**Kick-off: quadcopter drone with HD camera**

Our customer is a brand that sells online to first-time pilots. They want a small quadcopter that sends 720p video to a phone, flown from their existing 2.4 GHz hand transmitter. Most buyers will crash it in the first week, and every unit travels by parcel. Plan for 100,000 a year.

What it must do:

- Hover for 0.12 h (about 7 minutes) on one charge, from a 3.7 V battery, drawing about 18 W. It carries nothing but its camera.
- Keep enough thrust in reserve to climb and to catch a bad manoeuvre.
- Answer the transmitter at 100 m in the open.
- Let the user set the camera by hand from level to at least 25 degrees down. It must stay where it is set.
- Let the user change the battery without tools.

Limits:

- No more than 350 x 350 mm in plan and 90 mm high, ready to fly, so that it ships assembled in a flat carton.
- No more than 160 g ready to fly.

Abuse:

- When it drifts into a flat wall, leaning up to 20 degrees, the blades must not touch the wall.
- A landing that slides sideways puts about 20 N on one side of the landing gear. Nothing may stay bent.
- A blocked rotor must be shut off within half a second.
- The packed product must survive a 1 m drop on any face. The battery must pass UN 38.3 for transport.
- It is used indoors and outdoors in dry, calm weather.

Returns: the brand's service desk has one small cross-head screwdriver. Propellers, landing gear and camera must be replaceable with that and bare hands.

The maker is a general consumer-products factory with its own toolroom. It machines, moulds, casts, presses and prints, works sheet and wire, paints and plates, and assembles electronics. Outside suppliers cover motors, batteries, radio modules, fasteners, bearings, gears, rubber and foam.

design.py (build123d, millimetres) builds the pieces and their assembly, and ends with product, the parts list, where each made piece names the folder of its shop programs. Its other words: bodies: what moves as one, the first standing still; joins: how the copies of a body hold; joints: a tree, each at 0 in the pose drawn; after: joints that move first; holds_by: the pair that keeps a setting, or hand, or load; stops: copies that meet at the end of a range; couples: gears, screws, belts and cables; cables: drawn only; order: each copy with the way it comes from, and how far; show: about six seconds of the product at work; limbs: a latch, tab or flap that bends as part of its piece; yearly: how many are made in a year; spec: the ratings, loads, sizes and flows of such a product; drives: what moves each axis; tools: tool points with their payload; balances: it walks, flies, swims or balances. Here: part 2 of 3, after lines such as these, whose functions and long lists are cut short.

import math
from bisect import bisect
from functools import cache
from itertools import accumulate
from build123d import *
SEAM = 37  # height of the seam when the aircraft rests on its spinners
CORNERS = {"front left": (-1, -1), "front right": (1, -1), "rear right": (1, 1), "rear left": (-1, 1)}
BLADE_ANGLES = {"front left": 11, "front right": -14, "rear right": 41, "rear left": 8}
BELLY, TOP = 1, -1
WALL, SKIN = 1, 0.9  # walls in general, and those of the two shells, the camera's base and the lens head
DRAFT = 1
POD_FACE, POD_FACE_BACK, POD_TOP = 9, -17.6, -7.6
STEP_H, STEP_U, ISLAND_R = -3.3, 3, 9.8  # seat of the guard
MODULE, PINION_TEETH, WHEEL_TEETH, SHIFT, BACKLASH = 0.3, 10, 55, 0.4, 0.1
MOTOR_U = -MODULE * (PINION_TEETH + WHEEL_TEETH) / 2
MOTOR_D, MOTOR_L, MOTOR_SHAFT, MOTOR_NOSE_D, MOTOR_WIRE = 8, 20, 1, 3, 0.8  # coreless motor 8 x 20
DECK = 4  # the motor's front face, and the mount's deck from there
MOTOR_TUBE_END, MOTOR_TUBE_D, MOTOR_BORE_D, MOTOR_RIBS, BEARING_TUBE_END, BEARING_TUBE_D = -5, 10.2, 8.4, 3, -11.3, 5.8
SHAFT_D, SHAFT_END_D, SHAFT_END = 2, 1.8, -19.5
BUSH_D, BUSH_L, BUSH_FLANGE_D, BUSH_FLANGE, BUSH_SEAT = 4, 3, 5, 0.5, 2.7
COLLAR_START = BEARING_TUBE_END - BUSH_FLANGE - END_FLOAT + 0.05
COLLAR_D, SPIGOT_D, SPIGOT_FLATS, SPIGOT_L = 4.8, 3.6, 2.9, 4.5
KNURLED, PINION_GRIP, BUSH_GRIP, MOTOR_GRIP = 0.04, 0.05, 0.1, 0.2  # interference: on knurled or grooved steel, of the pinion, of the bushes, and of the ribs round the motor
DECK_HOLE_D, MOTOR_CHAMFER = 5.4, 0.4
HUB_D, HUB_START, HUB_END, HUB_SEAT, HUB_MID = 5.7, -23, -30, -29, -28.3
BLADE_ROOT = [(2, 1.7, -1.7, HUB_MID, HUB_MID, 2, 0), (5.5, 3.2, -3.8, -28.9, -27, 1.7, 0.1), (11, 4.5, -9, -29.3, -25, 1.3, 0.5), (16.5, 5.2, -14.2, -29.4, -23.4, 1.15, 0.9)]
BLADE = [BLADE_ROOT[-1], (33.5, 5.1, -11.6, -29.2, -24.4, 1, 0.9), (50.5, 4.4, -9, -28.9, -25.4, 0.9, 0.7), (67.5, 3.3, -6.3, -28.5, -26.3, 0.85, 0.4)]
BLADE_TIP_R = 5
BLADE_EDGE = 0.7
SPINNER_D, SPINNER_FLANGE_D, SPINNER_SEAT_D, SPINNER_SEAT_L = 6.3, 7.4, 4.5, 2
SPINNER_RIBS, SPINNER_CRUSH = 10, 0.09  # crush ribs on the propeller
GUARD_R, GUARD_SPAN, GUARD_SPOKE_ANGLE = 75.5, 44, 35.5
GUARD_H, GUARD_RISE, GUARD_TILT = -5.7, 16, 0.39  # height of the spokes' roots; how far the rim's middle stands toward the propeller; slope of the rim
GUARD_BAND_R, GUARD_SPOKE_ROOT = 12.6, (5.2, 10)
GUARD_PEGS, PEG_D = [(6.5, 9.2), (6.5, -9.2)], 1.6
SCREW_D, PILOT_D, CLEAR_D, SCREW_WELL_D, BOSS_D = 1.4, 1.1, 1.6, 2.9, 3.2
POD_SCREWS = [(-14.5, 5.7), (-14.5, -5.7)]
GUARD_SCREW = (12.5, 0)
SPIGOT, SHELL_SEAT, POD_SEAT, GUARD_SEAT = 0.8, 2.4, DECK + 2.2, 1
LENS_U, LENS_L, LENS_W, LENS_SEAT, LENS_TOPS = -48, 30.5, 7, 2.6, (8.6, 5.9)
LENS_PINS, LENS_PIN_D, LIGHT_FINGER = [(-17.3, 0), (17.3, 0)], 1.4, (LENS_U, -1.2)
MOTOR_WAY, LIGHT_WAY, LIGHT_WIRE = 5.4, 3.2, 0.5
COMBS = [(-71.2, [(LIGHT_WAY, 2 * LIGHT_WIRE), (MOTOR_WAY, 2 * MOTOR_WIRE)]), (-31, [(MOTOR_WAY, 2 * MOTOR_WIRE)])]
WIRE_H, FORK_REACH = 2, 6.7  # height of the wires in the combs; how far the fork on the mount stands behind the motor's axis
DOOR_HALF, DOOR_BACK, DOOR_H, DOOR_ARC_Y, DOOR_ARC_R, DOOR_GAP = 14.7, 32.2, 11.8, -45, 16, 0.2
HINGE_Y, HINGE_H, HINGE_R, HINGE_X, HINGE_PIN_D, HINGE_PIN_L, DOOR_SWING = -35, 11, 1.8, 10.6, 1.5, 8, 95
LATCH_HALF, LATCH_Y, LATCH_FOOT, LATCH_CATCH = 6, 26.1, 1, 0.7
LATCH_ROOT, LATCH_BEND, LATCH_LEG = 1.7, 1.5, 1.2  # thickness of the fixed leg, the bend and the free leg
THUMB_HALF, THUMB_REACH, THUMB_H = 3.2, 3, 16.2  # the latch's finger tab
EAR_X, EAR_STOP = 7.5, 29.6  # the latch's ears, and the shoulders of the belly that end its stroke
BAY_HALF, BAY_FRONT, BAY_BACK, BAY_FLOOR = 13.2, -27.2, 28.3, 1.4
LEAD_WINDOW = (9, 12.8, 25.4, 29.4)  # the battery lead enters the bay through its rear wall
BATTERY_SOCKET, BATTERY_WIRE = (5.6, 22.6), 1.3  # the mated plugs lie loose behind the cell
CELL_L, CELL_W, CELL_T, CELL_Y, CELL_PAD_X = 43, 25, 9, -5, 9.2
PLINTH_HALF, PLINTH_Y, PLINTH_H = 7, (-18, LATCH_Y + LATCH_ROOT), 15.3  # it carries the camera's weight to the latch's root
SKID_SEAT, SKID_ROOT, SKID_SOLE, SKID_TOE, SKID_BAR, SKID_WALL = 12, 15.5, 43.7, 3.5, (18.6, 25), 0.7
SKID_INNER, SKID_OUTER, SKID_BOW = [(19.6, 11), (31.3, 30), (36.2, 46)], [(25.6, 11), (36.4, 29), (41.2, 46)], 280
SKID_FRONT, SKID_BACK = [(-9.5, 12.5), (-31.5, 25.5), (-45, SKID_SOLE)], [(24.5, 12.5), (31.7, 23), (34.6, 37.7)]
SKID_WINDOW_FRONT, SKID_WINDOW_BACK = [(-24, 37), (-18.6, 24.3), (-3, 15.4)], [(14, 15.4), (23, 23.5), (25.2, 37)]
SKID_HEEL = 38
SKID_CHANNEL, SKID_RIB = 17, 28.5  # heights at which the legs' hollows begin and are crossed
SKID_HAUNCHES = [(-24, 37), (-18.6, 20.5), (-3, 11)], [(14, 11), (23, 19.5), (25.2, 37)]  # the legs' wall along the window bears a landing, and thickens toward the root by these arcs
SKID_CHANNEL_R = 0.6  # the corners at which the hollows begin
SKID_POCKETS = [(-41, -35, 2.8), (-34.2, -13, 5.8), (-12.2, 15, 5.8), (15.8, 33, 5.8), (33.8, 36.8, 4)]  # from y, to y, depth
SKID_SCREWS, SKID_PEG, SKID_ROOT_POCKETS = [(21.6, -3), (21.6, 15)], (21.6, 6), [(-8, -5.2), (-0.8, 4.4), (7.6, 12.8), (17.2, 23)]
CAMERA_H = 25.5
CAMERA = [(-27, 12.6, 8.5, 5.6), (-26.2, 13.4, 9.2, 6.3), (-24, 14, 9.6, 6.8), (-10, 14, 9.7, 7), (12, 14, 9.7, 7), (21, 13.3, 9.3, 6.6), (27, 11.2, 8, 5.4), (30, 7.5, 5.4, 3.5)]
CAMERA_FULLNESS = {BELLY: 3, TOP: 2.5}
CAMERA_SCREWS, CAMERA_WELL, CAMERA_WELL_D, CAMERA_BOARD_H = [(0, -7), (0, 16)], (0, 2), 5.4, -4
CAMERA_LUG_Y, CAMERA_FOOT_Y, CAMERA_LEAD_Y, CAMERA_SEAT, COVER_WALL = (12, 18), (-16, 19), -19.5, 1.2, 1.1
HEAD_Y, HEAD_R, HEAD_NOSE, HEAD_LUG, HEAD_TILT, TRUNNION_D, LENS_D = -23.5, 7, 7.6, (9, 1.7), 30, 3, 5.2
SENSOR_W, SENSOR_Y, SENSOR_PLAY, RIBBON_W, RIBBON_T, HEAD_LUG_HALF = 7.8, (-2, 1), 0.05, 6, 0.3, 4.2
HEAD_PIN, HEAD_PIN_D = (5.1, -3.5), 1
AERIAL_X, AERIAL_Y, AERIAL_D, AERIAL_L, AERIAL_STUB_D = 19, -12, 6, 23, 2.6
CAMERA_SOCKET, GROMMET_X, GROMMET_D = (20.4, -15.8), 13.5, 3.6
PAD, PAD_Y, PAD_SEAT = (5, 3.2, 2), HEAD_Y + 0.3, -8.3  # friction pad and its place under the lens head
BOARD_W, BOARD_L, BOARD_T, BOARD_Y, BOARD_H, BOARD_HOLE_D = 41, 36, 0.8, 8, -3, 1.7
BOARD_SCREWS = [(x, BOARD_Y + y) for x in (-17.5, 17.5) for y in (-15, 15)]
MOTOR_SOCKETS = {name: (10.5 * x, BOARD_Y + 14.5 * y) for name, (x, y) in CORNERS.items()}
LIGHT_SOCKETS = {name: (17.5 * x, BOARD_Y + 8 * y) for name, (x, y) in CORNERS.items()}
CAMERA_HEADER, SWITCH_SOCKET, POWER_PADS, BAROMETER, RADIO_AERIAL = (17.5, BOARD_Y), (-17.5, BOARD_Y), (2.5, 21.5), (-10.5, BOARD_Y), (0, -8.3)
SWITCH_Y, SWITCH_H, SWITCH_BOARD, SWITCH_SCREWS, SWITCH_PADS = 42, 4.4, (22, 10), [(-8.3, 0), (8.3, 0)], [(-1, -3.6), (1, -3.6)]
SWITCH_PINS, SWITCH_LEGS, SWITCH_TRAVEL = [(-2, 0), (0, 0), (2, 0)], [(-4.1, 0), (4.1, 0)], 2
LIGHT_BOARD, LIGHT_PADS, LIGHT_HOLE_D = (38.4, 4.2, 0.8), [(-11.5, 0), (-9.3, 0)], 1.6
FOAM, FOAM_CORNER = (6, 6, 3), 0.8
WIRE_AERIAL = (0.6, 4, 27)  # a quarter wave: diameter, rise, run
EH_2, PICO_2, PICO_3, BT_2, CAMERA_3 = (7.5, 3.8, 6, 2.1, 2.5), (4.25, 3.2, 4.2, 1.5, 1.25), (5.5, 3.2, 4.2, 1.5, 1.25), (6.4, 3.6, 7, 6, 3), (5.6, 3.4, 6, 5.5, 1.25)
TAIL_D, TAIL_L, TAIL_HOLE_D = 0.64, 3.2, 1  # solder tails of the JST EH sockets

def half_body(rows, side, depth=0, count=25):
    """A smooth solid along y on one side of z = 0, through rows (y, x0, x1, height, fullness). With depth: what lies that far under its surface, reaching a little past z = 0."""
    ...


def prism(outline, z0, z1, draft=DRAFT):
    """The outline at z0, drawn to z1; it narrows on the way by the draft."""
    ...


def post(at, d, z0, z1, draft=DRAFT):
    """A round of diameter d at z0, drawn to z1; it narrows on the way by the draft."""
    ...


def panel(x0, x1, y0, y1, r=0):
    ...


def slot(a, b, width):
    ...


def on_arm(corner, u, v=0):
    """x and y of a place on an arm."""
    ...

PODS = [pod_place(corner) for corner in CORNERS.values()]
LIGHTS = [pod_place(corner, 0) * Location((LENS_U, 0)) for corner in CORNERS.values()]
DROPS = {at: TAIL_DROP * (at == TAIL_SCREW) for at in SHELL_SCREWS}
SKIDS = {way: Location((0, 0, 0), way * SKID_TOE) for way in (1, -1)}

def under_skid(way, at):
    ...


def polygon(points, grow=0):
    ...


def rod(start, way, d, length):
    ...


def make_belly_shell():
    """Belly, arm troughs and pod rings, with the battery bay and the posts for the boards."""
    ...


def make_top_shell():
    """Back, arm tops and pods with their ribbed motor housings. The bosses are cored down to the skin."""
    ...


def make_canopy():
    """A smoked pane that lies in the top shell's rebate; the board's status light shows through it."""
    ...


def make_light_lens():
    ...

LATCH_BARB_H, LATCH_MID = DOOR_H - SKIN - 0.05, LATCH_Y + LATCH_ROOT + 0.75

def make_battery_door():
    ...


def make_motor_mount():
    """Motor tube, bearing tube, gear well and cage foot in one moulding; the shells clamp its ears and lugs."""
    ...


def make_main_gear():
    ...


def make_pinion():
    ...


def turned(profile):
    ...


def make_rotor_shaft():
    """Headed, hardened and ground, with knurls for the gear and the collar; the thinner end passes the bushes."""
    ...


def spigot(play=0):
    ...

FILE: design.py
@cache
def make_drive_collar():
    """Pressed on the shaft's knurl until its bore bottoms, which sets the end float. Its two flats turn the propeller; the screw, tight in the thread that it forms, only holds the propeller on."""
    with BuildPart() as collar:
        add([post((0, 0), COLLAR_D, HUB_START, COLLAR_START, 0.6), spigot()])
        add([post((0, 0), SHAFT_END_D - KNURLED, COLLAR_START + 1, SHAFT_END, 0), post((0, 0), SHAFT_D + 0.3, COLLAR_START + 0.1, COLLAR_START - 0.6, 25),
             post((0, 0), PILOT_D, HUB_END, HUB_SEAT + 6.7, 0)], mode=Mode.SUBTRACT)
    return collar.part


def camber_line(row, thick=0, past=0):
    """Leading edge, middle and trailing edge of a blade section, shifted by thick times half the thickness."""
    r, lead, trail, lead_h, trail_h, thickness, camber = row
    return [Vector(r, lead + past, lead_h + thick * BLADE_EDGE / 2), Vector(r, (lead + trail) / 2, (lead_h + trail_h + thick * thickness) / 2 - camber), Vector(r, trail - past, trail_h + thick * BLADE_EDGE / 2)]


def blade_section(row):
    front, back = camber_line(row, -1), camber_line(row, 1)
    return Wire([Edge.make_spline(front), Edge.make_line(front[2], back[2]), Edge.make_spline(back[::-1]), Edge.make_line(back[0], front[0])])


@cache
def make_propeller_a():
    """Turns clockwise, seen from above in flight."""
    reach, lead, trail = BLADE[-1][:3]
    with BuildSketch() as tip:
        add(polygon([(1, 8), (reach - 0.1, lead - 0.2), (reach - 0.5, -20), (1, -20)]))
        fillet(tip.vertices().sort_by(Axis.X)[-1], BLADE_TIP_R)
    root, outer = (Solid.make_loft([blade_section(row) for row in rows]) for rows in (BLADE_ROOT, BLADE))
    blade = [root, outer & prism(tip.sketch, -20, -35, 0)]
    with BuildSketch() as ribbed:
        Circle((SPINNER_SEAT_D + SPINNER_CRUSH) / 2)
        with PolarLocations(SPINNER_SEAT_D / 2 + 0.9, SPINNER_RIBS, 18):
            Circle(1, mode=Mode.SUBTRACT)
    with BuildPart() as propeller:
        add([post((0, 0), HUB_D, HUB_END, HUB_END + 3, 0), post((0, 0), HUB_D, HUB_END + 3, HUB_START), prism(ribbed.sketch, HUB_END, HUB_END - SPINNER_SEAT_L, 0)])
        add([half.rotate(Axis.Z, turn) for half in blade for turn in (0, 180)])
        add([spigot(0.15), post((0, 0), CLEAR_D, HUB_START, HUB_END, 0), post((0, 0), SCREW_WELL_D, HUB_SEAT, HUB_END - 3, 0)], mode=Mode.SUBTRACT)
    return propeller.part


@cache
def make_propeller_b():
    with BuildPart() as propeller:
        add(make_propeller_a())
        mirror(about=Plane.XZ, mode=Mode.REPLACE)
    return propeller.part


@cache
def make_spinner():
    seat, r = SPINNER_SEAT_D / 2, SPINNER_D / 2
    with BuildPart() as spinner:
        with BuildSketch(Plane.XZ):
            with BuildLine():
                Polyline((0, 1.4 - SEAM), (0.6, 1.5 - SEAM), (seat, HUB_END - 2.2), (seat, HUB_END - 0.3), (seat + 0.3, HUB_END), (SPINNER_FLANGE_D / 2, HUB_END), (SPINNER_FLANGE_D / 2, HUB_END - 0.6), (r + 0.1, HUB_END - 1.2))
                Spline((r + 0.1, HUB_END - 1.2), (0.8 * r, HUB_END - 4), (0.4 * r, 0.7 - SEAM), (0, -SEAM), tangents=[(-0.1, -1), (-1, 0)])
                Line((0, -SEAM), (0, 1.4 - SEAM))
            make_face()
        revolve()
    return spinner.part


def guard_height(u, v):
    """The dished face in which the guard's spokes and rim lie."""
    t = min(max((math.hypot(u, v) - 28) / (GUARD_R + 4 - 28), 0), 1.2)
    return GUARD_H - (GUARD_RISE + 2 - GUARD_TILT * (GUARD_R - u)) * (t ** 2 * (1.6 - 0.6 * t))


def guard_bar(places):
    """A bar of oval section through places (u, v, width, height)."""
    ovals = []
    for k, (u, v, width, height) in enumerate(places):
        a, b = places[max(k - 1, 0)], places[min(k + 1, len(places) - 1)]
        ovals.append(Wire.make_ellipse(height / 2, width / 2, Plane((u, v, guard_height(u, v)), x_dir=(0, 0, 1), z_dir=(b[0] - a[0], b[1] - a[1], 0))))
    return Solid.make_loft(ovals)


@cache
def make_guard():
    """A rim with curled ends on three spokes, and a band that sits round the pod's tip."""
    polar = lambda r, angle: (r * math.cos(math.radians(angle)), r * math.sin(math.radians(angle)))
    half_rim = [(*polar(GUARD_R, angle), 2.1, 2.8) for angle in (0, 7, 14, 21, 27, 32, 36.5, 40, GUARD_SPAN - 1.5)]
    half_rim += [(*polar(GUARD_R - inward, GUARD_SPAN + angle), width, width + 0.6) for inward, angle, width in ((0.3, 0.3, 2.1), (1.3, 1.6, 2.1), (2.8, 2.4, 2), (4.2, 2.7, 1.7))]
    spoke = lambda a, b, height: guard_bar([(a[0] + (b[0] - a[0]) * t, a[1] + (b[1] - a[1]) * t, 1.8 - 0.3 * t, height + (2 - height) * t * t) for t in (k / 9 for k in range(10))])
    with BuildSketch() as band:
        Circle(GUARD_BAND_R)
        with Locations(GUARD_SCREW):
            Circle(BOSS_D / 2 + 0.3)
        Circle(ISLAND_R + 0.2, mode=Mode.SUBTRACT)
        add(panel(STEP_U + 0.2, 20, -20, 20), mode=Mode.INTERSECT)
    with BuildPart() as guard:
        add([prism(band.sketch, GUARD_H, STEP_H), prism(band.sketch, GUARD_H, POD_TOP - 0.5)])
        add(guard_bar([(u, -v, *rest) for u, v, *rest in half_rim[:0:-1]] + half_rim))
        add(spoke((GUARD_SCREW[0] + 1, 0), (GUARD_R, 0), 4.4))
        add([spoke((GUARD_SPOKE_ROOT[0], way * GUARD_SPOKE_ROOT[1]), polar(GUARD_R, way * GUARD_SPOKE_ANGLE), 3.4) for way in (1, -1)])
        add([post(at, PEG_D, STEP_H - 0.5, STEP_H + 2.3, 0) for at in GUARD_PEGS])
        add(post(GUARD_SCREW, PILOT_D, 0, -12, 0), mode=Mode.SUBTRACT)
    return guard.part


def bowed(profile):
    """A section of the skid, swept along its bow."""
    axis = Axis((SKID_OUTER[2][0] - SKID_BOW, 0, 0), (0, 0, 1))
    with BuildPart() as part:
        revolve((Plane.XZ * profile).rotate(axis, -15), axis, 30)
    return part.part


def beside(arc, shift=0):
    """All that lies outboard of one of the skid's arcs, shifted outward."""
    points = [(x + shift, h) for x, h in arc]
    with BuildSketch() as profile:
        with BuildLine():
            ThreePointArc(*points)
            Polyline(points[2], (points[2][0], 70), (80, 70), (80, -20), (points[0][0], -20), points[0])
        make_face()
    return bowed(profile.sketch)


def skid_outline():
    with BuildSketch() as sketch:
        with BuildLine():
            ThreePointArc(*SKID_FRONT)
            ThreePointArc(*SKID_BACK)
            Line(SKID_FRONT[0], SKID_BACK[0])
            Polyline(SKID_BACK[2], (SKID_HEEL, SKID_BACK[2][1] + 0.5), (SKID_HEEL, SKID_SOLE), SKID_FRONT[2])
        make_face()
        fillet(sketch.vertices().group_by(Axis.X)[-1] + sketch.vertices().group_by(Axis.X)[0], 1.4)
    return sketch.sketch


def skid_window(front=SKID_WINDOW_FRONT, back=SKID_WINDOW_BACK):
    with BuildSketch() as sketch:
        with BuildLine():
            ThreePointArc(*front)
            ThreePointArc(*back)
            Line(front[2], back[0])
            Line(back[2], front[0])
        make_face()
        fillet(sketch.vertices(), 1.2)
    return sketch.sketch


def across(outline, draft):
    """A side outline of the skid, drawn outward from its root with draft."""
    with BuildPart() as part:
        extrude(Plane.YZ.offset(18) * outline, 24, dir=(1, 0, 0), taper=draft)
    return part.part


def skid_pockets():
    """The pockets in the sole, between its cross ribs."""
    x0, x1 = SKID_INNER[2][0] + 0.4, SKID_OUTER[2][0] - 1
    trough = bowed(polygon([(x0, SKID_SOLE + 1), (x0 + 0.1, SKID_SOLE - 6), (x1 - 1.5, SKID_SOLE - 6), (x1, SKID_SOLE + 1)]))
    return [trough & prism(panel(25, 45, front, back), SKID_SOLE + 0.5, SKID_SOLE - depth) for front, back, depth in SKID_POCKETS]


def skid_legs(inset):
    """The two legs from the side, inset from their edges and haunches, from the sole's pockets and from the rib across them."""
    (toe, toe_end, shallow), (start, end, deep) = SKID_POCKETS[:2]
    with BuildSketch() as legs:
        offset(skid_outline(), -inset)
        offset(skid_window(*SKID_HAUNCHES), inset, mode=Mode.SUBTRACT)
        add([panel(-50, 50, SKID_CHANNEL + inset, SKID_RIB - inset / 2), panel(-50, 50, SKID_RIB + inset / 2, SKID_SOLE - deep - inset - 0.4)
             + panel(-50, start - inset, SKID_RIB + 2, SKID_SOLE - shallow - inset)], mode=Mode.INTERSECT)
        fillet(legs.vertices().group_by(Axis.Y)[0], SKID_CHANNEL_R)
    return legs.sketch


def skid_channels():
    """The hollows in the inner face of the legs."""
    return [across(face, 0.6).cut(beside(SKID_OUTER, -SKID_WALL - 0.15)) for face in skid_legs(SKID_WALL).faces()]


def skid_root(grow=0):
    """The bar that lies on the belly; its top and ends are drafted toward the inside."""
    with BuildPart() as bar:
        extrude(Plane.YZ.offset(SKID_BAR[1]) * panel(SKID_FRONT[0][0] + 0.5 - grow, SKID_BACK[0][0] - 0.5 + grow, SKID_SEAT - 1, SKID_ROOT + 0.04 + grow), SKID_BAR[1] - SKID_BAR[0], dir=(-1, 0, 0), taper=DRAFT)
        split(bisect_by=Plane.XY.offset(SKID_SEAT))
    return bar.part


def skid_root_pockets():
    return [prism(panel(SKID_BAR[0] + 1, SKID_BAR[1] - 1, *ys, 0.6), SKID_SEAT - 0.5, SKID_ROOT - WALL) for ys in SKID_ROOT_POCKETS]


@cache
def make_right_skid():
    with BuildPart() as skid:
        add(across(skid_outline(), 0.6))
        add(beside(SKID_INNER), mode=Mode.INTERSECT)
        add([beside(SKID_OUTER), across(skid_window(), -0.6)], mode=Mode.SUBTRACT)
        add(skid_root())
        add([*skid_channels(), *skid_pockets(), *(post(at, CLEAR_D, 10, 16, 0) for at in SKID_SCREWS)], mode=Mode.SUBTRACT)
        add(skid_root_pockets(), mode=Mode.SUBTRACT)
        add(post(SKID_PEG, 2, SKID_SEAT + 0.5, SKID_SEAT - 1.8, 0))
    return skid.part


@cache
def make_left_skid():
    with BuildPart() as skid:
        add(make_right_skid())
        mirror(about=Plane.YZ, mode=Mode.REPLACE)
    return skid.part


def head_slot(grow=0):
    return prism(panel(-HEAD_R - 0.3 - grow, HEAD_R + 0.3 + grow, -40, HEAD_Y + HEAD_R + 0.3 + grow, 1.5 + grow), -1, 9, -DRAFT)


@cache
def camera_skin(side, depth=0):
    with BuildPart() as skin:
        add(half_body([(y, -w, w, rest[side == BELLY], CAMERA_FULLNESS[side]) for y, w, *rest in CAMERA], side, depth, 33))
        if side == BELLY:
            add([head_slot(1.2 * depth), post(CAMERA_WELL, CAMERA_WELL_D + 2.2 * depth, CAMERA_SEAT * (1 - depth / COVER_WALL), 9, -DRAFT)], mode=Mode.SUBTRACT)
    return skin.part


def camera_seats():
    """Half of each lies in either half of the case: the trunnions' seats, and those that squeeze the aerial's stub and the lead's grommet."""
    return [rod((-9.5, HEAD_Y, 0), (1, 0, 0), TRUNNION_D + 0.25, 19), rod((11, AERIAL_Y, 0), (1, 0, 0), AERIAL_STUB_D - 0.3, 5), rod((11, CAMERA_LEAD_Y, 0), (1, 0, 0), GROMMET_D - 0.3, 5)]


@cache
def make_camera_cover():
    with BuildPart() as cover:
        add(camera_skin(BELLY))
        add(camera_skin(BELLY, COVER_WALL), mode=Mode.SUBTRACT)
        add(post(CAMERA_WELL, CAMERA_WELL_D + 0.6, 0.5, CAMERA_BOARD_H + 0.8))  # holds the board down
        louvres = [prism(slot((way * 9.9, y + 1.2), (way * 12, y - 1.2), 0.9), 2.5, 9, 0) for way in (1, -1) for y in range(-13, 9, 3)]
        add([*louvres, *camera_seats(), post(CAMERA_WELL, CLEAR_D, -1, 3, 0), post(CAMERA_WELL, BOSS_D + 0.3, 0, -5, -DRAFT), prism(panel(-HEAD_LUG_HALF - 0.5, HEAD_LUG_HALF + 0.5, HEAD_Y + 6, HEAD_Y + 11), -1, HEAD_LUG[1], 0)], mode=Mode.SUBTRACT)
    return cover.part


def camera_foot(depth=0):
    foot = PLINTH_H - CAMERA_H + depth
    return prism(panel(1 + depth - PLINTH_HALF, PLINTH_HALF - 1 - depth, CAMERA_FOOT_Y[0] + depth, CAMERA_FOOT_Y[1] - depth, 2 - depth), foot + 2, foot, 3)


@cache
def make_camera_base():
    tilt = math.radians(HEAD_TILT)
    stop_y, stop_h = HEAD_Y + HEAD_LUG[0] * math.cos(tilt) - HEAD_LUG[1] * math.sin(tilt), -HEAD_LUG[0] * math.sin(tilt) - HEAD_LUG[1] * math.cos(tilt)
    with BuildPart() as room:
        add([camera_skin(TOP, SKIN), camera_foot(SKIN)])
        add([prism(panel(way * (HEAD_R + 0.3), way * (HEAD_R + 1.4), -30, HEAD_Y + 5), 1, -10, -0.6) for way in (1, -1)] + [prism(panel(-3, 3, stop_y - 0.6, stop_y + 0.6), stop_h, -10, -DRAFT)], mode=Mode.SUBTRACT)
        add([prism(panel(-15, 15, y - 0.45, y + 0.45), CAMERA_BOARD_H, -10, -0.6) for x, y in CAMERA_SCREWS], mode=Mode.SUBTRACT)
        add([prism(panel(way * 10.8, way * 15, CAMERA_SCREWS[1][1] - 0.4, CAMERA_SCREWS[1][1] + 0.4), CAMERA_BOARD_H + 1, CAMERA_BOARD_H - 0.5) for way in (1, -1)], mode=Mode.SUBTRACT)  # lugs that keep the board from turning
        add([post(at, BOSS_D, CAMERA_BOARD_H, -10, -DRAFT) for at in CAMERA_SCREWS] + [post(CAMERA_WELL, BOSS_D, 1, -10, -0.6), prism(panel(-3, 3, PAD_Y - 2, PAD_Y + 2), PAD_SEAT, -10)], mode=Mode.SUBTRACT)
    with BuildPart() as base:
        add([camera_skin(TOP), camera_foot()])
        for way in (1, -1):  # lugs that locate the cover
            add([prism(panel(way * 13.2, way * 15.1, *CAMERA_LUG_Y), 0, -2.5), prism(panel(way * 14.2, way * 15.1, *CAMERA_LUG_Y), 0, 2.5, 0)])
        add(room.part, mode=Mode.SUBTRACT)
        add([*camera_seats(), rod((0, -30, 0), (0, 1, 0), 2 * HEAD_R + 0.4, 6), post(CAMERA_WELL, PILOT_D, 1, CAMERA_SEAT - 6.7, 0), *(post(at, PILOT_D, -12, 0, 0) for at in CAMERA_SCREWS)], mode=Mode.SUBTRACT)
    return base.part


def head_body(depth=0):
    r, nose = HEAD_R - depth, HEAD_NOSE - depth
    with BuildPart() as body:
        with BuildSketch():
            with BuildLine():
                RadiusArc((0, r), (r, 0), r)
                Polyline((r, 0), (r, 1.6 - nose), (r - 0.8, 0.7 - nose), (0, -nose), (0, r))
            make_face()
        revolve(axis=Axis.Y)
    return body.part


@cache
def make_lens_head_half():
    """Two of these close round the lens module, each with a pin for the other's hole. Two ribs hold the sensor square and at its depth; the lug behind stops the tilt, and its slot leads the ribbon out flat."""
    pocket, front, back, (x, y) = SENSOR_W / 2 + SENSOR_PLAY, SENSOR_Y[0] - SENSOR_PLAY, SENSOR_Y[1] + SENSOR_PLAY, HEAD_PIN
    with BuildPart() as room:
        add(head_body(SKIN))
        add([prism(panel(-HEAD_R, HEAD_R, *ys), 0, HEAD_R, -0.6) for ys in ((front - WALL, front), (back - 0.7, back + WALL))] + [post((way * x, y), HEAD_PIN_D + 2 * WALL, 0, HEAD_R, -0.6) for way in (1, -1)], mode=Mode.SUBTRACT)
    with BuildPart() as half:
        add([head_body(), rod((-9.2, 0, 0), (1, 0, 0), TRUNNION_D, 18.4), prism(panel(-HEAD_LUG_HALF, HEAD_LUG_HALF, HEAD_R - 2.5, HEAD_LUG[0]), -HEAD_LUG[1], HEAD_LUG[1], 0)])
        add([room.part, rod((0, -10, 0), (0, 1, 0), LENS_D + 0.05, 9)], mode=Mode.SUBTRACT)
        # Pocket, slot, pin and hole
        add([prism(panel(-pocket, pocket, front, back), -1, pocket, 0), prism(panel(-RIBBON_W / 2 - 0.25, RIBBON_W / 2 + 0.25, 0, HEAD_LUG[0] + 1), -1, RIBBON_T, 0), post((-x, y), HEAD_PIN_D + 0.1, -1, 1.6, 0)], mode=Mode.SUBTRACT)
        split(bisect_by=Plane.XY)
        add([post(HEAD_PIN, HEAD_PIN_D, 0.5, -0.9, 0), post(HEAD_PIN, HEAD_PIN_D, -0.9, -1.2, 30)])
    return half.part


def on_board(at):
    """A place of the aircraft in the flight board's own coordinates; its parts face the canopy."""
    return (-at[0], at[1] - BOARD_Y)


def bare_board(length, width, thickness, holes):
    with BuildPart() as board:
        with BuildSketch():
            RectangleRounded(length, width, 1.5)
            for at, d in holes:
                with Locations(at):
                    Circle(d / 2, mode=Mode.SUBTRACT)
        extrude(amount=thickness)
    return board.part


@cache
def make_flight_board():
    tails = [(on_board((x + way * EH_2[4] / 2, y)), TAIL_HOLE_D) for x, y in MOTOR_SOCKETS.values() for way in (1, -1)]
    return bare_board(BOARD_W, BOARD_L, BOARD_T, [(on_board(at), BOARD_HOLE_D) for at in BOARD_SCREWS] + [(on_board(RADIO_AERIAL), WIRE_AERIAL[0] + 0.1), *tails])


@cache
def make_switch_board():
    return bare_board(*SWITCH_BOARD, BOARD_T, [(at, BOARD_HOLE_D) for at in SWITCH_SCREWS] + [(at, 0.9) for at in SWITCH_PINS] + [(at, 1.3) for at in SWITCH_LEGS])


@cache
def make_front_light_board():
    return bare_board(*LIGHT_BOARD, [(at, LIGHT_HOLE_D) for at in LENS_PINS])


@cache
def make_rear_light_board():
    return bare_board(*LIGHT_BOARD, [(at, LIGHT_HOLE_D) for at in LENS_PINS])


def foam_pad(length, width, thickness):
    with BuildPart() as pad:
        with BuildSketch():
            RectangleRounded(length, width, FOAM_CORNER)
        extrude(amount=thickness)
    return pad.part


@cache
def make_barometer_foam():
    return foam_pad(*FOAM)


@cache
def make_friction_pad():
    """One presses on the lens head, which so stays where it is set; two on the door hold the cell down."""
    return foam_pad(*PAD)


# Bought parts


@cache
def make_screw(length):
    with BuildPart() as screw:
        add(turned([(0, -length), (0.15, -length), (SCREW_D / 2, 1.12 - length), (SCREW_D / 2, 0), (1.35, 0), (1.35, 0.67), (0.95, 1.16), (0, 1.16)]))
        add([prism(panel(-a, a, -b, b), 0.6, 1.3, 0) for a, b in ((0.75, 0.17), (0.17, 0.75))], mode=Mode.SUBTRACT)
    return screw.part


def make_hinge_pin():
    return turned([(0, 0), (HINGE_PIN_D / 2 - 0.1, 0), (HINGE_PIN_D / 2, 0.3), (HINGE_PIN_D / 2, HINGE_PIN_L - 0.3), (HINGE_PIN_D / 2 - 0.1, HINGE_PIN_L), (0, HINGE_PIN_L)])


def make_bush():
    bore, end = SHAFT_D / 2 + 0.02, BUSH_FLANGE - BUSH_L
    return turned([(bore, end), (BUSH_D / 2 - 0.2, end), (BUSH_D / 2, end + 0.3), (BUSH_D / 2, 0), (BUSH_FLANGE_D / 2, 0), (BUSH_FLANGE_D / 2, BUSH_FLANGE), (bore + 0.15, BUSH_FLANGE), (bore, BUSH_FLANGE - 0.15)])


def make_motor():
    r, bore = MOTOR_D / 2, MOTOR_SHAFT / 2 + 0.03
    return turned([(0, 0.4 - MOTOR_L), (r - 0.5, 0.4 - MOTOR_L), (r - 0.5, -MOTOR_L), (r, -MOTOR_L), (r, -MOTOR_CHAMFER), (r - MOTOR_CHAMFER, 0), (MOTOR_NOSE_D / 2, 0), (MOTOR_NOSE_D / 2, 0.5), (bore, 0.5), (bore, 2 - MOTOR_L), (0, 2 - MOTOR_L)])


def make_motor_shaft():
    return turned([(0, 3 - MOTOR_L), (MOTOR_SHAFT / 2, 3 - MOTOR_L), (MOTOR_SHAFT / 2, 4.9), (MOTOR_SHAFT / 2 - 0.1, 5), (0, 5)])


def make_cell():
    with BuildPart() as cell:
        with Locations((0, -2, CELL_T / 2)):
            Box(CELL_W, CELL_L - 4, CELL_T)
        fillet(cell.edges(), 1.6)
        with Locations((0, CELL_L / 2 - 3, CELL_T / 2)):  # protection board under tape
            Box(CELL_W - 2, 6, CELL_T - 2)
    return cell.part


def socket_mouth(size, play=0):
    length, width, height = size[:3]
    with BuildSketch() as mouth:
        Rectangle(length - 1 + play, width - 1 + play)
        with Locations((0, width / 2 - 0.5)):  # key
            Rectangle(1 + play, 0.6)
    return prism(mouth.sketch, 1.2, height, 0)


def make_socket(size):
    with BuildPart() as socket:
        Box(*size[:3], align=(Align.CENTER, Align.CENTER, Align.MIN))
        add(socket_mouth(size), mode=Mode.SUBTRACT)
    return socket.part


def make_motor_socket():
    with BuildPart() as socket:
        add([make_socket(EH_2), *(post((way * EH_2[4] / 2, 0), TAIL_D, 0.5, -TAIL_L, 0) for way in (1, -1))])
    return socket.part


def make_plug(size):
    length, width, height, head = size[:4]
    with BuildPart() as plug:
        add([socket_mouth(size, 0.02), prism(panel(-length / 2 + 0.1, length / 2 - 0.1, -width / 2 + 0.1, width / 2 - 0.1, 0.3), height, height + head, 0)])
    return plug.part


def make_switch_body():
    with BuildPart() as body:
        add([prism(panel(-4.1, 4.1, -2, 2), 0, 4.5, 0), prism(panel(-4.3, 4.3, -2.2, 2.2), 0.8, 4.5, 0)])
        add(prism(panel(-2.1, 2.1, -0.85, 0.85), 3.5, 5, 0), mode=Mode.SUBTRACT)
        add([prism(panel(x - 0.3, x + 0.3, -0.2, 0.2), -3.2, 0.5, 0) for x, y in SWITCH_PINS] + [prism(panel(x - 0.15, x + 0.15, -0.55, 0.55), -3, 1, 0) for x, y in SWITCH_LEGS])
    return body.part


def make_switch_lever():
    return prism(panel(-SWITCH_TRAVEL, 2 - SWITCH_TRAVEL, -0.75, 0.75), 3.55, 8.5, 0)


def make_wire_aerial():
    d, rise, run = WIRE_AERIAL
    with BuildPart() as wire:
        with BuildLine(Plane.YZ) as path:
            FilletPolyline((0, -BOARD_T), (0, rise), (-run, rise), radius=2)
        with BuildSketch(Plane.XY.offset(-BOARD_T)):
            Circle(d / 2)
        sweep(path=path.line)
    return wire.part


def make_camera_board():
    """WiFi camera module: image processor, radio under a can, memory, and the sockets for ribbon and lead."""
    with BuildPart() as board:
        add(prism(panel(-10.5, 10.5, -11, 22, 2), 0, 0.8, 0))
        add([prism(panel(*box), 0.8, 0.8 + height, 0) for box, height in (((-8.5, 0.5, 8, 17), 1), ((2, 9, 7, 20), 1.8), ((-9.5, -4.5, -3, 3), 1.6), ((-5, 5, -9.5, -6), 1.4), ((6.5, 9.8, -10, -5), 2), ((6.5, 9, -1, 1.5), 1.2))])
        add(post(CAMERA_WELL, BOSS_D + 0.3, -1, 2, 0), mode=Mode.SUBTRACT)
    return board.part


def make_lens_module():
    with BuildPart() as module:
        add([rod((0, 0.5 - HEAD_NOSE, 0), (0, 1, 0), LENS_D, HEAD_NOSE - 2.5), prism(panel(-SENSOR_W / 2, SENSOR_W / 2, *SENSOR_Y), -SENSOR_W / 2, SENSOR_W / 2, 0)])
        add(prism(panel(-RIBBON_W / 2, RIBBON_W / 2, 0, HEAD_LUG[0]), -RIBBON_T / 2, RIBBON_T / 2, 0))  # the ribbon, as far as it lies in the head
        add([rod((0, -HEAD_NOSE, 0), (0, 1, 0), 2.2, 1.2), rod((0, 0.75 - HEAD_NOSE, 0), (0, 1, 0), 2.6, 0.45)], mode=Mode.SUBTRACT)
    return module.part


def make_lens_glass():
    with BuildPart() as glass:
        add(turned([(0, 0), (1.3, 0), (1.3, 0.35), (0.8, 0.55), (0, 0.65)]))
    return glass.part


def make_grommet():
    r, bore = GROMMET_D / 2, 1.2
    return turned([(bore, -1.3), (r + 0.3, -1.3), (r + 0.3, -0.7), (r, -0.7), (r, 0.7), (r + 0.3, 0.7), (r + 0.3, 1.3), (bore, 1.3)])

def make_camera_aerial():
    r, start = AERIAL_D / 2, -3
    with BuildPart() as aerial:
        with BuildSketch():
            add(polygon([(0, start), (r - 1.2, start), (r, start + 1.2), (r, 2), (r + 0.5, 2.3), (r + 0.5, 4), (r - 0.2, 4.3), (r - 0.2, 13), (r + 0.4, 13.3), (r + 0.4, start + AERIAL_L - 1.2), (r - 0.8, start + AERIAL_L), (0, start + AERIAL_L)]))
        revolve(axis=Axis.Y)
        add([rod((0, 0, 0), (-1, 0, 0), AERIAL_STUB_D, AERIAL_X - 12), rod((12.6 - AERIAL_X, 0, 0), (-1, 0, 0), 3.6, 0.8), rod((0, 0, 0), (-1, 0, 0), 3.6, AERIAL_X - 14.1)])
    return aerial.part


# Places
FRAME = Location((0, 0, SEAM))
DRIVES = [FRAME * place for place in PODS]
ROTORS = [Location((*on_arm(corner, 0), SEAM), BLADE_ANGLES[name]) for name, corner in CORNERS.items()]
MOTORS = [drive * Location((MOTOR_U, 0, DECK)) for drive in DRIVES]
LIGHT_BOARDS_AT = [FRAME * light * Location((0, 0, LENS_SEAT - LIGHT_BOARD[2])) for light in LIGHTS]
FLIPPED = Location((0, 0, 0), (0, 180, 0))
CAMERA_AT = FRAME * Location((0, 0, CAMERA_H))
HEAD_AT = CAMERA_AT * Location((0, HEAD_Y, 0))
SWITCH_AT = FRAME * Location((0, SWITCH_Y, SWITCH_H - BOARD_T))
PARTS_H = BOARD_H - BOARD_T
CAMERA_SOCKET_H = SKID_SEAT - CAMERA_3[2] + 0.5
BATTERY_PLUG_H = BAY_FLOOR + BT_2[1] / 2
BATTERY_PLUG_AT = FRAME * Location(Plane((*BATTERY_SOCKET, BATTERY_PLUG_H), x_dir=(0, -1, 0), z_dir=(-1, 0, 0)))


def up(at, h, turn=0):
    return FRAME * Location((at[0], at[1], h), turn)


def down(at, h, turn=0):
    return up(at, h, turn) * FLIPPED


MOTOR_SOCKETS_AT = [down(at, PARTS_H, 180 * (at[1] > BOARD_Y)) for at in MOTOR_SOCKETS.values()]

if __name__ == "__main__":
    screw, long_screw, bush, motor, motor_shaft, pin = make_screw(6), make_screw(8), make_bush(), make_motor(), make_motor_shaft(), make_hinge_pin()
    motor_socket, motor_plug, small_socket, small_plug = make_motor_socket(), make_plug(EH_2), make_socket(PICO_2), make_plug(PICO_2)
    assembly = Compound(children=[
        FRAME * make_belly_shell(),  # Belly shell-1
        FRAME * make_top_shell(),  # Top shell-1
        FRAME * make_canopy(),  # Canopy-1
        FRAME * make_battery_door(),  # Battery door-1
        *[up((way * HINGE_X, HINGE_Y), HINGE_H) * Location((0, 0, 0), (0, way * 90, 0)) * pin for way in (1, -1)],  # Hinge pin
        *[FRAME * light * make_light_lens() for light in LIGHTS],  # Light lens
        *[place * make_front_light_board() for place in LIGHT_BOARDS_AT[:2]],  # Front light board
        *[place * make_rear_light_board() for place in LIGHT_BOARDS_AT[2:]],  # Rear light board
        *[drive * make_motor_mount() for drive in DRIVES],  # Motor mount
        *[drive * place * bush for drive in DRIVES for place in (Location((0, 0, DECK + WALL)), Location((0, 0, BEARING_TUBE_END)) * FLIPPED)],  # Bush
        *[place * motor for place in MOTORS],  # Motor
        *[place * motor_shaft for place in MOTORS],  # Motor shaft
        *[drive * Location((MOTOR_U, 0, 0)) * make_pinion() for drive in DRIVES],  # Pinion
        *[drive * make_main_gear() for drive in DRIVES],  # Main gear
        *[rotor * make_rotor_shaft() for rotor in ROTORS],  # Rotor shaft
        *[rotor * make_drive_collar() for rotor in ROTORS],  # Drive collar
        *[rotor * make_propeller_a() for rotor in ROTORS[::2]],  # Propeller A
        *[rotor * make_propeller_b() for rotor in ROTORS[1::2]],  # Propeller B
        *[rotor * Location((0, 0, HUB_SEAT)) * FLIPPED * screw for rotor in ROTORS],  # Propeller screw
        *[rotor * make_spinner() for rotor in ROTORS],  # Spinner
        *[drive * make_guard() for drive in DRIVES],  # Guard
        *[drive * Location((*GUARD_SCREW, GUARD_SEAT)) * long_screw for drive in DRIVES],  # Guard screw
        *[up(at, SHELL_SEAT - drop) * screw for at, drop in DROPS.items()],  # Shell screw
        *[drive * Location((*at, POD_SEAT)) * screw for drive in DRIVES for at in POD_SCREWS],  # Pod screw
        FRAME * SKIDS[1] * make_right_skid(),  # Right skid-1
        FRAME * SKIDS[-1] * make_left_skid(),  # Left skid-1
        *[up(under_skid(way, at), SKID_ROOT) * long_screw for way in SKIDS for at in SKID_SCREWS],  # Skid screw
        down((0, BOARD_Y), BOARD_H) * make_flight_board(),  # Flight board-1
        *[down(at, PARTS_H) * screw for at in BOARD_SCREWS],  # Board screw
        down(BAROMETER, PARTS_H) * make_barometer_foam(),  # Barometer foam-1
        down(RADIO_AERIAL, PARTS_H) * make_wire_aerial(),  # Receiver aerial-1
        *[place * motor_socket for place in MOTOR_SOCKETS_AT],  # Motor socket
        *[place * motor_plug for place in MOTOR_SOCKETS_AT],  # Motor plug
        *[down(at, PARTS_H, 90) * small_socket for at in (*LIGHT_SOCKETS.values(), SWITCH_SOCKET)],  # Small socket
        *[down(at, PARTS_H, 90) * small_plug for at in (*LIGHT_SOCKETS.values(), SWITCH_SOCKET)],  # Small plug
        down(CAMERA_HEADER, PARTS_H, 90) * make_socket(PICO_3),  # Camera header-1
        down(CAMERA_HEADER, PARTS_H, 90) * make_plug(PICO_3),  # Header plug-1
        BATTERY_PLUG_AT * make_socket(BT_2),  # Battery socket-1
        BATTERY_PLUG_AT * make_plug(BT_2),  # Battery plug-1
        up((0, CELL_Y), BAY_FLOOR) * make_cell(),  # Battery-1
        SWITCH_AT * make_switch_board(),  # Switch board-1
        SWITCH_AT * Location((0, 0, BOARD_T)) * make_switch_body(),  # Power switch-1
        SWITCH_AT * Location((0, 0, BOARD_T)) * make_switch_lever(),  # Switch lever-1
        *[SWITCH_AT * Location(at) * FLIPPED * screw for at in SWITCH_SCREWS],  # Switch screw
        up(CAMERA_SOCKET, CAMERA_SOCKET_H, 90) * make_socket(CAMERA_3),  # Camera socket-1
        up(CAMERA_SOCKET, CAMERA_SOCKET_H, 90) * make_plug(CAMERA_3),  # Camera plug-1
        CAMERA_AT * make_camera_base(),  # Camera base-1
        CAMERA_AT * make_camera_cover(),  # Camera cover-1
        CAMERA_AT * Location((0, PAD_Y, PAD_SEAT)) * make_friction_pad(),  # Friction pad-1
        *[down((way * CELL_PAD_X, CELL_Y), DOOR_H, 90) * make_friction_pad() for way in (1, -1)],  # Friction pad
        CAMERA_AT * Location((0, 0, CAMERA_BOARD_H)) * make_camera_board(),  # Camera board-1
        CAMERA_AT * Location((AERIAL_X, AERIAL_Y, 0)) * make_camera_aerial(),  # Camera aerial-1
        CAMERA_AT * Location((GROMMET_X, CAMERA_LEAD_Y, 0), (0, 90, 0)) * make_grommet(),  # Grommet-1
        *[HEAD_AT * place * make_lens_head_half() for place in (Location(), FLIPPED)],  # Lens head half
        HEAD_AT * make_lens_module(),  # Lens module-1
        HEAD_AT * Location((0, 1.2 - HEAD_NOSE, 0), (90, 0, 0)) * make_lens_glass(),  # Lens glass-1
        CAMERA_AT * Location((*CAMERA_WELL, CAMERA_SEAT)) * screw,  # Camera screw-1
        *[down(at, PLINTH_H - WALL) * screw for at in CAMERA_SCREWS],  # Camera screw
    ])


def copies(name, count):
    return [f"{name}-{k + 1}" for k in range(count)]


def made(name, material, finish):
    return {name: {"folder": name.lower().replace(" ", "_"), "material": material, "finish": finish}}


def bought(name, what, material, finish, grams):
    return {name: {"bought": what, "material": material, "finish": finish, "grams": grams}}


def spot(at, h):
    return [at[0], at[1], SEAM + h]


def lead(d, colour, corners, bodies=(), bend=3.4):
    """A wire from corner to corner, bent at so many diameters. bodies: what carries the first corners, if not the frame."""
    corners, bodies, r = [Vector(corner) for corner in corners], [*bodies, *["frame"] * len(corners)], bend * d
    ways = [(b - a).normalized() for a, b in zip(corners, corners[1:])]
    through = [(bodies[0], corners[0], ways[0])]
    for body, corner, a, b in zip(bodies[1:], corners[1:], ways, ways[1:]):
        half = math.radians(a.get_angle(b)) / 2
        middle = (body, corner + (b - a).normalized() * (r / math.cos(half) - r), (a + b).normalized())
        through += [(body, corner - a * r * math.tan(half), a), *[middle] * (half > 0.4), (body, corner + b * r * math.tan(half), b)]
    through.append((bodies[len(corners) - 1], corners[-1], ways[-1]))
    return {"d": d, "finish": f"{colour} plastic", "through": [[body, list(place), list(way)] for body, place, way in through]}


def out_of_plug(size, pin, goal, rise, run):
    """The first corners of a wire that leaves a plug on the flight board and arches toward a goal."""
    top, over = PARTS_H - size[2] - size[3], Vector(pin) + (Vector(goal) - Vector(pin)).normalized() * run
    return [spot(pin, top), spot(pin, top - rise), spot(tuple(over), top - rise)]


def motor_leads(name, pod):
    """From the plug through both combs of the arm, down the fork of the mount and across the motor's end."""
    corner, (x, y), cap = CORNERS[name], MOTOR_SOCKETS[name], DECK - MOTOR_L + 0.4
    for k, colour in zip((-1, 1), ("blue", "red") if corner[0] == corner[1] else ("white", "black")):
        root, tip = (on_arm(corner, u, MOTOR_WAY - k * MOTOR_WIRE / 2) for u in (COMBS[0][0] - 4, COMBS[1][0] + 2.5))
        in_pod = [(pod * Location((MOTOR_U + u, corner[0] * corner[1] * k * v, h))).position
                  for u, v, h in ((-10.5, MOTOR_WIRE / 2, WIRE_H), (-5.9, MOTOR_WIRE / 2, WIRE_H), (-5.9, MOTOR_WIRE / 2, cap - 2.55), (-0.8, 1.4, cap - 2.55), (-0.8, 1.4, cap))]
        yield lead(MOTOR_WIRE, colour, [*out_of_plug(EH_2, (x - corner[0] * k * EH_2[4] / 2, y), root, 2.55, 4.2), spot(root, WIRE_H), spot(tip, WIRE_H), *in_pod], bend=3.15)


def light_leads(name):
    corner, (x, y) = CORNERS[name], LIGHT_SOCKETS[name]
    for k, colour, (u, v) in zip((-1, 1), ("red", "black"), LIGHT_PADS):
        (root, past), pad = (on_arm(corner, COMBS[0][0] + run, LIGHT_WAY - k * LIGHT_WIRE / 2) for run in (-4, 1.5)), on_arm(corner, LENS_U + u, v)
        yield lead(LIGHT_WIRE, colour, [*out_of_plug(PICO_2, (x, y + k * PICO_2[4] / 2), root, 1.8, 2.8), spot(root, WIRE_H), spot(past, WIRE_H), spot(pad, -1.6 - k * 0.4), spot(pad, LENS_SEAT - LIGHT_BOARD[2])])


def switch_leads():
    for k, (x, y) in zip((1, -1), SWITCH_PADS):
        pin, turn, pad = (SWITCH_SOCKET[0], SWITCH_SOCKET[1] + k * PICO_2[4] / 2), (-4 - k * 0.4, 15 + k * 0.4), (x, SWITCH_Y + y)
        yield lead(0.5, "white", [*out_of_plug(PICO_2, pin, turn, 1.8, 5), spot(turn, -8), spot(pad, -4), spot(pad, SWITCH_H - BOARD_T)])


def camera_leads():
    """From the board to the socket in the belly, and from the camera to its plug, in a loop under the aerial that lets the door swing."""
    for k, colour in zip((-1, 0, 1), ("red", "yellow", "black")):
        pin, contact = (CAMERA_HEADER[0], CAMERA_HEADER[1] + k * PICO_3[4]), (CAMERA_SOCKET[0], CAMERA_SOCKET[1] + k * CAMERA_3[4])
        beside_board = (BOARD_W / 2 + 3 + k * 0.6, pin[1] - 3)
        yield lead(0.5, colour, [*out_of_plug(PICO_3, pin, beside_board, 1.8, 3.2), spot(beside_board, -3), spot(contact, 1 + k * 0.6), spot(contact, CAMERA_SOCKET_H)])
        x, y, h = 8.2 + k, CAMERA_LEAD_Y + 0.65 * k, CAMERA_H + 0.45 - 0.7 * abs(k)
        out, turn, low, high = 16.4 - 0.8 * k, 1 - 0.8 * k, CAMERA_H - 8.6, CAMERA_H - 4.35 - 0.7 * k
        yield lead(0.7, colour, [spot((x, -10), CAMERA_H - 2.2), spot((x, -13.5), CAMERA_H - 2.2), spot((10.4 + 0.3 * k, y), h), spot((17.3, y), h), spot((out, y), low), spot((out, turn), low),
                                 spot((contact[0], turn), high), spot(contact, high), spot(contact, CAMERA_SOCKET_H + CAMERA_3[2] + CAMERA_3[3])], ["door"] * 4)


def battery_leads():
    """The cell's own 35 mm lead lies in a loop over the plugs. The board's 60 mm lead has its slack in the tail, so that the plugs lift 30 mm clear of the bay and are parted between the fingers."""
    (x, y), cell_end, window = BATTERY_SOCKET, CELL_Y + CELL_L / 2, sum(LEAD_WINDOW[:2]) / 2
    for k, colour in zip((1, -1), ("red", "black")):
        beside, plug_end, pad = 0.75 * k, x - BT_2[2] - BT_2[3], (POWER_PADS[0] - k * BT_2[4] / 2, POWER_PADS[1])
        over, high, low = y + beside + 1.9, DOOR_H - 0.7, BATTERY_PLUG_H
        yield lead(BATTERY_WIRE, colour, [spot((9 + beside, cell_end), 8.3), spot((9 + beside, over), high), spot((plug_end - 4.2, over), high), spot((plug_end - 4.2, y + beside), low), spot((plug_end, y + beside), low)], bend=3.1)
        yield lead(BATTERY_WIRE, colour, [spot((x, y + beside), low), spot((window - beside, y + beside), low), spot((window - beside, 34 - beside), 0.6), spot((window - beside, 34 - beside), beside - 14),
                                          spot((-6 - 2 * beside, 34 - beside), beside - 14), spot(pad, beside - 14), spot(pad, PARTS_H)])


def other_leads():
    yield lead(RIBBON_T, "#b8742a", [spot((0, HEAD_Y + u), CAMERA_H + h) for u, h in ((HEAD_LUG[0], 0), (HEAD_LUG[0] + 1, 0), (12.8, 1.4), (16, 1.4), (16, -1.8))], ["lens head"] * 2 + ["door"] * 3)
    yield lead(0.8, "grey", [spot(at, CAMERA_H + h) for at, h in (((11.8, AERIAL_Y), 0), ((7.7, AERIAL_Y), 0), ((7.7, 0.2), 1.2), ((7.7, 0.2), -2))], ["door"] * 4)


UP, DOWN = (0, 0, 1), (0, 0, -1)
PROPELLERS = ["Propeller A-1", "Propeller B-1", "Propeller A-2", "Propeller B-2"]
LIGHT_BOARDS = copies("Front light board", 2) + copies("Rear light board", 2)
NUMBERED = list(enumerate(CORNERS, 1))
# Seen from its shaft, the motor turns clockwise at front left and rear right, and anticlockwise at the other two corners; red and white are plus.
MOTOR_NAME = "coreless motor 8 x 20, shaft 1, 3.7 V, 45000 rpm, 0.4 ohm, 1.8 A, in pairs: one clockwise (red and blue leads), one anticlockwise (white and black)"
SWITCH_NAME = "slide switch SPDT, 8.6 x 4.4, 2 mm travel, lever 4"
LENS_NAME = "720p camera lens module with 6 mm ribbon, 3.3 V"
SILVER, BLACK = "#b4b3af paint", "#1b1b1e plastic"

product = {
    "name": "BF190 quadcopter with WiFi camera",
    "yearly": 100000,
    "balances": True,
    "pieces": {
        **made("Belly shell", "ABS", SILVER), **made("Top shell", "ABS", SILVER), **made("Battery door", "ABS", SILVER), **made("Canopy", "SAN", "#23262f plastic"),
        **made("Light lens", "PP", "#f6f5ee plastic"), **made("Motor mount", "PA6", BLACK), **made("Main gear", "acetal (POM)", "#4a4a4e plastic"), **made("Pinion", "PA6", "white plastic"),
        **made("Rotor shaft", "stainless steel 420", "stainless steel"), **made("Drive collar", "acetal (POM)", BLACK), **made("Propeller A", "PP", "#2c2e32 plastic"), **made("Propeller B", "PP", "#2c2e32 plastic"),
        **made("Spinner", "ABS", "chrome"), **made("Guard", "PP", BLACK), **made("Right skid", "PP", BLACK), **made("Left skid", "PP", BLACK),
        **made("Camera base", "ABS", "#29292b plastic"), **made("Camera cover", "ABS", "#29292b plastic"), **made("Lens head half", "ABS", "#29292b plastic"),
        **made("Flight board", "FR4", "red plastic"), **made("Switch board", "FR4", "green plastic"), **made("Front light board", "FR4", "white plastic"), **made("Rear light board", "FR4", "white plastic"),
        **made("Barometer foam", "foam", "black foam"), **made("Friction pad", "foam", "black foam"),
        **{name: {"bought": "TAPPING 1.4x6"} for name in ("Shell screw", "Pod screw", "Propeller screw", "Board screw", "Switch screw", "Camera screw")},
        **{name: {"bought": "TAPPING 1.4x8"} for name in ("Guard screw", "Skid screw")},
        **bought("Hinge pin", "grooved pin ISO 8745, 1.5 x 8, grooved over half its length", "steel", "steel", 0.11),
        **bought("Bush", "flanged sintered bush 2 x 4 x 3, flange 5 x 0.5, oil-filled", "sintered bronze", "bronze", 0.2),
        **bought("Motor", MOTOR_NAME, "steel, nickel plated", "nickel", 4.66), **bought("Motor shaft", MOTOR_NAME, "stainless steel", "steel", 0.18),
        **bought("Battery", "lithium polymer pouch cell 902540, 3.7 V, 650 mAh, 25 C, with protection board and thermistor", "foil pouch, lithium polymer", "silver foil", 16.5),
        **bought("Battery socket", "BT2.0 cable socket on its lead, 2 poles, 9 A", "PA6", "white plastic", 0.25), **bought("Battery plug", "BT2.0 cable plug, 2 poles, 9 A", "PA6", "white plastic", 0.3),
        **bought("Motor socket", "JST B2B-EH-A socket, 2 poles, 3 A", "PA6", "white plastic", 0.15), **bought("Motor plug", "JST EHR-2 plug, 2 poles, 3 A", "PA6", "white plastic", 0.1),
        **bought("Small socket", "Molex PicoBlade 53047 socket, 2 poles, 1 A", "PA6", "white plastic", 0.05), **bought("Small plug", "Molex PicoBlade 51021 plug, 2 poles, 1 A", "PA6", "white plastic", 0.03),
        **bought("Camera header", "Molex PicoBlade 53047 socket, 3 poles, 1 A", "PA6", "white plastic", 0.06), **bought("Header plug", "Molex PicoBlade 51021 plug, 3 poles, 1 A", "PA6", "white plastic", 0.04),
        **bought("Camera socket", "1.25 mm wire-to-wire socket, 3 poles, 1 A", "PA6", "white plastic", 0.08), **bought("Camera plug", "1.25 mm wire-to-wire plug, 3 poles, 1 A", "PA6", "white plastic", 0.1),
        **bought("Power switch", SWITCH_NAME, "zinc steel", "zinc steel", 0.37), **bought("Switch lever", SWITCH_NAME, "pom", "black plastic", 0.04),
        **bought("Camera board", "720p WiFi camera module board, 3.7 V 1.1 W", "FR4", "green paint", 2.2), **bought("Camera aerial", "2.4 GHz stub aerial with coaxial lead", "TPE", BLACK, 0.8),
        **bought("Receiver aerial", "2.4 GHz wire aerial, 31 mm, insulated", "copper", "white plastic", 0.03), **bought("Grommet", "cable grommet, bore 2.4, for a wall of 1.2", "TPE", BLACK, 0.02),
        **bought("Lens module", LENS_NAME, "PC", BLACK, 0.4), **bought("Lens glass", LENS_NAME, "glass", "#8c3550 plastic", 0.01),
    },
    "bodies": {
        "frame": ["Belly shell-1"],
        **{f"{name} rotor": [f"{piece}-{k}" for piece in ("Rotor shaft", "Main gear", "Drive collar", "Propeller screw", "Spinner")] + [PROPELLERS[k - 1]] for k, name in NUMBERED},
        **{f"{name} armature": [f"Motor shaft-{k}", f"Pinion-{k}"] for k, name in NUMBERED},
        "door": ["Battery door-1", "Camera base-1", "Camera cover-1", "Camera board-1", "Camera aerial-1", "Grommet-1", *copies("Friction pad", 3), *copies("Camera screw", 3)],
        "lens head": [*copies("Lens head half", 2), "Lens module-1", "Lens glass-1"],
        "switch lever": ["Switch lever-1"],
    },
    "joins": [
        *[[f"{a}-{k}", f"{b}-{k}", "press"] for k, name in NUMBERED for a, b in (("Motor", "Motor mount"), ("Pinion", "Motor shaft"), ("Main gear", "Rotor shaft"), ("Drive collar", "Rotor shaft"))],
        *[[f"Bush-{k + 1}", f"Motor mount-{k // 2 + 1}", "press"] for k in range(8)],
        *[[f"Spinner-{k}", PROPELLERS[k - 1], "press"] for k, name in NUMBERED],
        *[[copy, "Belly shell-1", "press"] for copy in copies("Hinge pin", 2)],
        *[[copy, "Flight board-1", "solder"] for copy in (*copies("Motor socket", 4), *copies("Small socket", 5), "Camera header-1", "Receiver aerial-1")],
        # Plugs hold by their spring contacts and detents, and are pulled by hand
        *[[f"{kind} plug-{k + 1}", f"{kind} socket-{k + 1}", "press"] for kind, count in (("Motor", 4), ("Small", 5), ("Battery", 1), ("Camera", 1)) for k in range(count)],
        ["Header plug-1", "Camera header-1", "press"],
        ["Power switch-1", "Switch board-1", "solder"], ["Barometer foam-1", "Flight board-1", "glue"], ["Canopy-1", "Top shell-1", "glue"], ["Camera socket-1", "Belly shell-1", "glue"],
        ["Battery-1", "Belly shell-1", "rests"],  # the shut door's two pads press it onto the bay's floor
        ["Battery socket-1", "Belly shell-1", "rests"],
        ["Friction pad-1", "Camera base-1", "glue"], ["Friction pad-2", "Battery door-1", "glue"], ["Friction pad-3", "Battery door-1", "glue"],
        ["Camera aerial-1", "Camera base-1", "clamp"], ["Grommet-1", "Camera base-1", "clamp"],
        ["Lens head half-1", "Lens head half-2", "glue"],
    ],
    "joints": [
        *[{"name": f"{name} rotor", "type": "hinge", "on": "frame", "moves": f"{name} rotor", "at": spot(on_arm(corner, 0), 0), "axis": UP} for name, corner in CORNERS.items()],
        *[{"name": f"{name} motor", "type": "hinge", "on": "frame", "moves": f"{name} armature", "at": list(motor.position), "axis": UP} for name, motor in zip(CORNERS, MOTORS)],
        {"name": "door", "type": "hinge", "on": "frame", "moves": "door", "at": spot((0, HINGE_Y), HINGE_H), "axis": [1, 0, 0], "range": [0, DOOR_SWING], "after": {"latch": 6}, "holds_by": ["Battery door-1", "Belly shell-1"]},
        {"name": "lens tilt", "type": "hinge", "on": "door", "moves": "lens head", "at": spot((0, HEAD_Y), CAMERA_H), "axis": [-1, 0, 0], "range": [0, HEAD_TILT], "holds_by": ["Friction pad-1", "Lens head half-2"]},
        {"name": "power", "type": "slide", "on": "frame", "moves": "switch lever", "at": spot((0, SWITCH_Y), SWITCH_H + 2.25), "axis": [1, 0, 0], "range": [0, SWITCH_TRAVEL], "holds_by": ["Switch lever-1", "Power switch-1"]},
    ],
    "limbs": [{"name": "latch", "of": "Battery door-1", "box": [[-EAR_X - 0.2, LATCH_MID, LATCH_FOOT - 0.5], [EAR_X + 0.2, DOOR_BACK + THUMB_REACH + 0.5, THUMB_H + 0.3]],
               "at": spot((0, LATCH_MID), LATCH_FOOT + LATCH_BEND / 2), "axis": [1, 0, 0], "range": [0, 7.5]}],
    "stops": [{"joint": "lens tilt", "at": 0, "between": ["Lens head half-1", "Camera cover-1"]}, {"joint": "lens tilt", "at": HEAD_TILT, "between": ["Lens head half-2", "Camera base-1"]},
              {"joint": "door", "at": DOOR_SWING, "between": ["Battery door-1", "Belly shell-1"]}],
    "couples": [{"follows": f"{name} motor", "drive": f"{name} rotor", "ratio": -WHEEL_TEETH / PINION_TEETH, "between": [f"Pinion-{k}", f"Main gear-{k}"]} for k, name in NUMBERED],
    # 0.775 mN m/A x 5.5 x 0.85 on all but 0.12 A. At 140 g with its wires, hover takes 4.8 mN m (1.44 A, 4,970 rpm); rated is 1.6 A of the motor's 1.8.
    # Peak is the board's limit of 2.1 A, reached from 3.6 V: 6,080 rpm and 210 g of thrust in all, 1.5 times the weight.
    "drives": [{"joint": f"{name} rotor", "by": [f"Motor-{k}", f"Motor shaft-{k}"], "rated": 0.0053, "peak": 0.0071, "speed": 36400, "brake": False} for k, name in NUMBERED],
    "tools": [{"on": "Lens module-1", "at": spot((0, HEAD_Y - HEAD_NOSE), CAMERA_H), "payload_kg": 0}],
    # VBAT: the cell, 3.7 V, 5 A in hover and 8.9 A at most (it gives 16); its AWG 22 lead, the 9 A plugs and the board's own lead bring it to the pads J1 of the flight board and through the 10 A fuse F1.
    # VSW: 3.7 V, 0.5 A, from VBAT through Q5. The slide switch works Q5's gate by the white pair from J6; off, it cuts lights, camera and controller, and the pull-downs shut Q1 to Q4.
    # +3V0: 3 V, 40 mA, from VSW through U5, for the controller U1, the gyroscope U2, the barometer U3 and the receiver U4 with its wire aerial.
    # Motors: from VBAT, chopped by Q1 to Q4, by the red and blue or white and black pairs (AWG 28) from J2 to J5 (3 A). U1 reads each one's current at its shunt, R12 to R15, in every pulse,
    # shortens the pulses to hold it to 2.1 A, and stops all four when one stays at that limit on under half duty for 0.2 s, as a blocked rotor does.
    # Lights: 36 mA each from VSW, switched by Q6, by the red and black pairs from J7 to J10.
    # Camera: 0.3 A from VSW, with U1's shutter signal, by the three wires from J11 to the belly's socket and on from its plug. Ribbon and coaxial lead join lens and aerial to its board.
    "cables": [*(wire for name, pod in zip(CORNERS, DRIVES) for wire in (*motor_leads(name, pod), *light_leads(name))), *switch_leads(), *camera_leads(), *battery_leads(), *other_leads()],
    "order": [
        {"put": ["Belly shell-1"]},
        {"put": copies("Light lens", 4), "from": DOWN, "travel": 20},
        {"put": LIGHT_BOARDS, "from": DOWN, "travel": 20},
        {"put": ["Camera socket-1"], "from": DOWN, "travel": 25},
        {"group": "switch", "steps": [{"put": ["Switch board-1"]}, {"put": ["Power switch-1", "Switch lever-1"], "from": UP, "travel": 10}]},
        {"put": ["@switch"], "from": DOWN, "travel": 25},
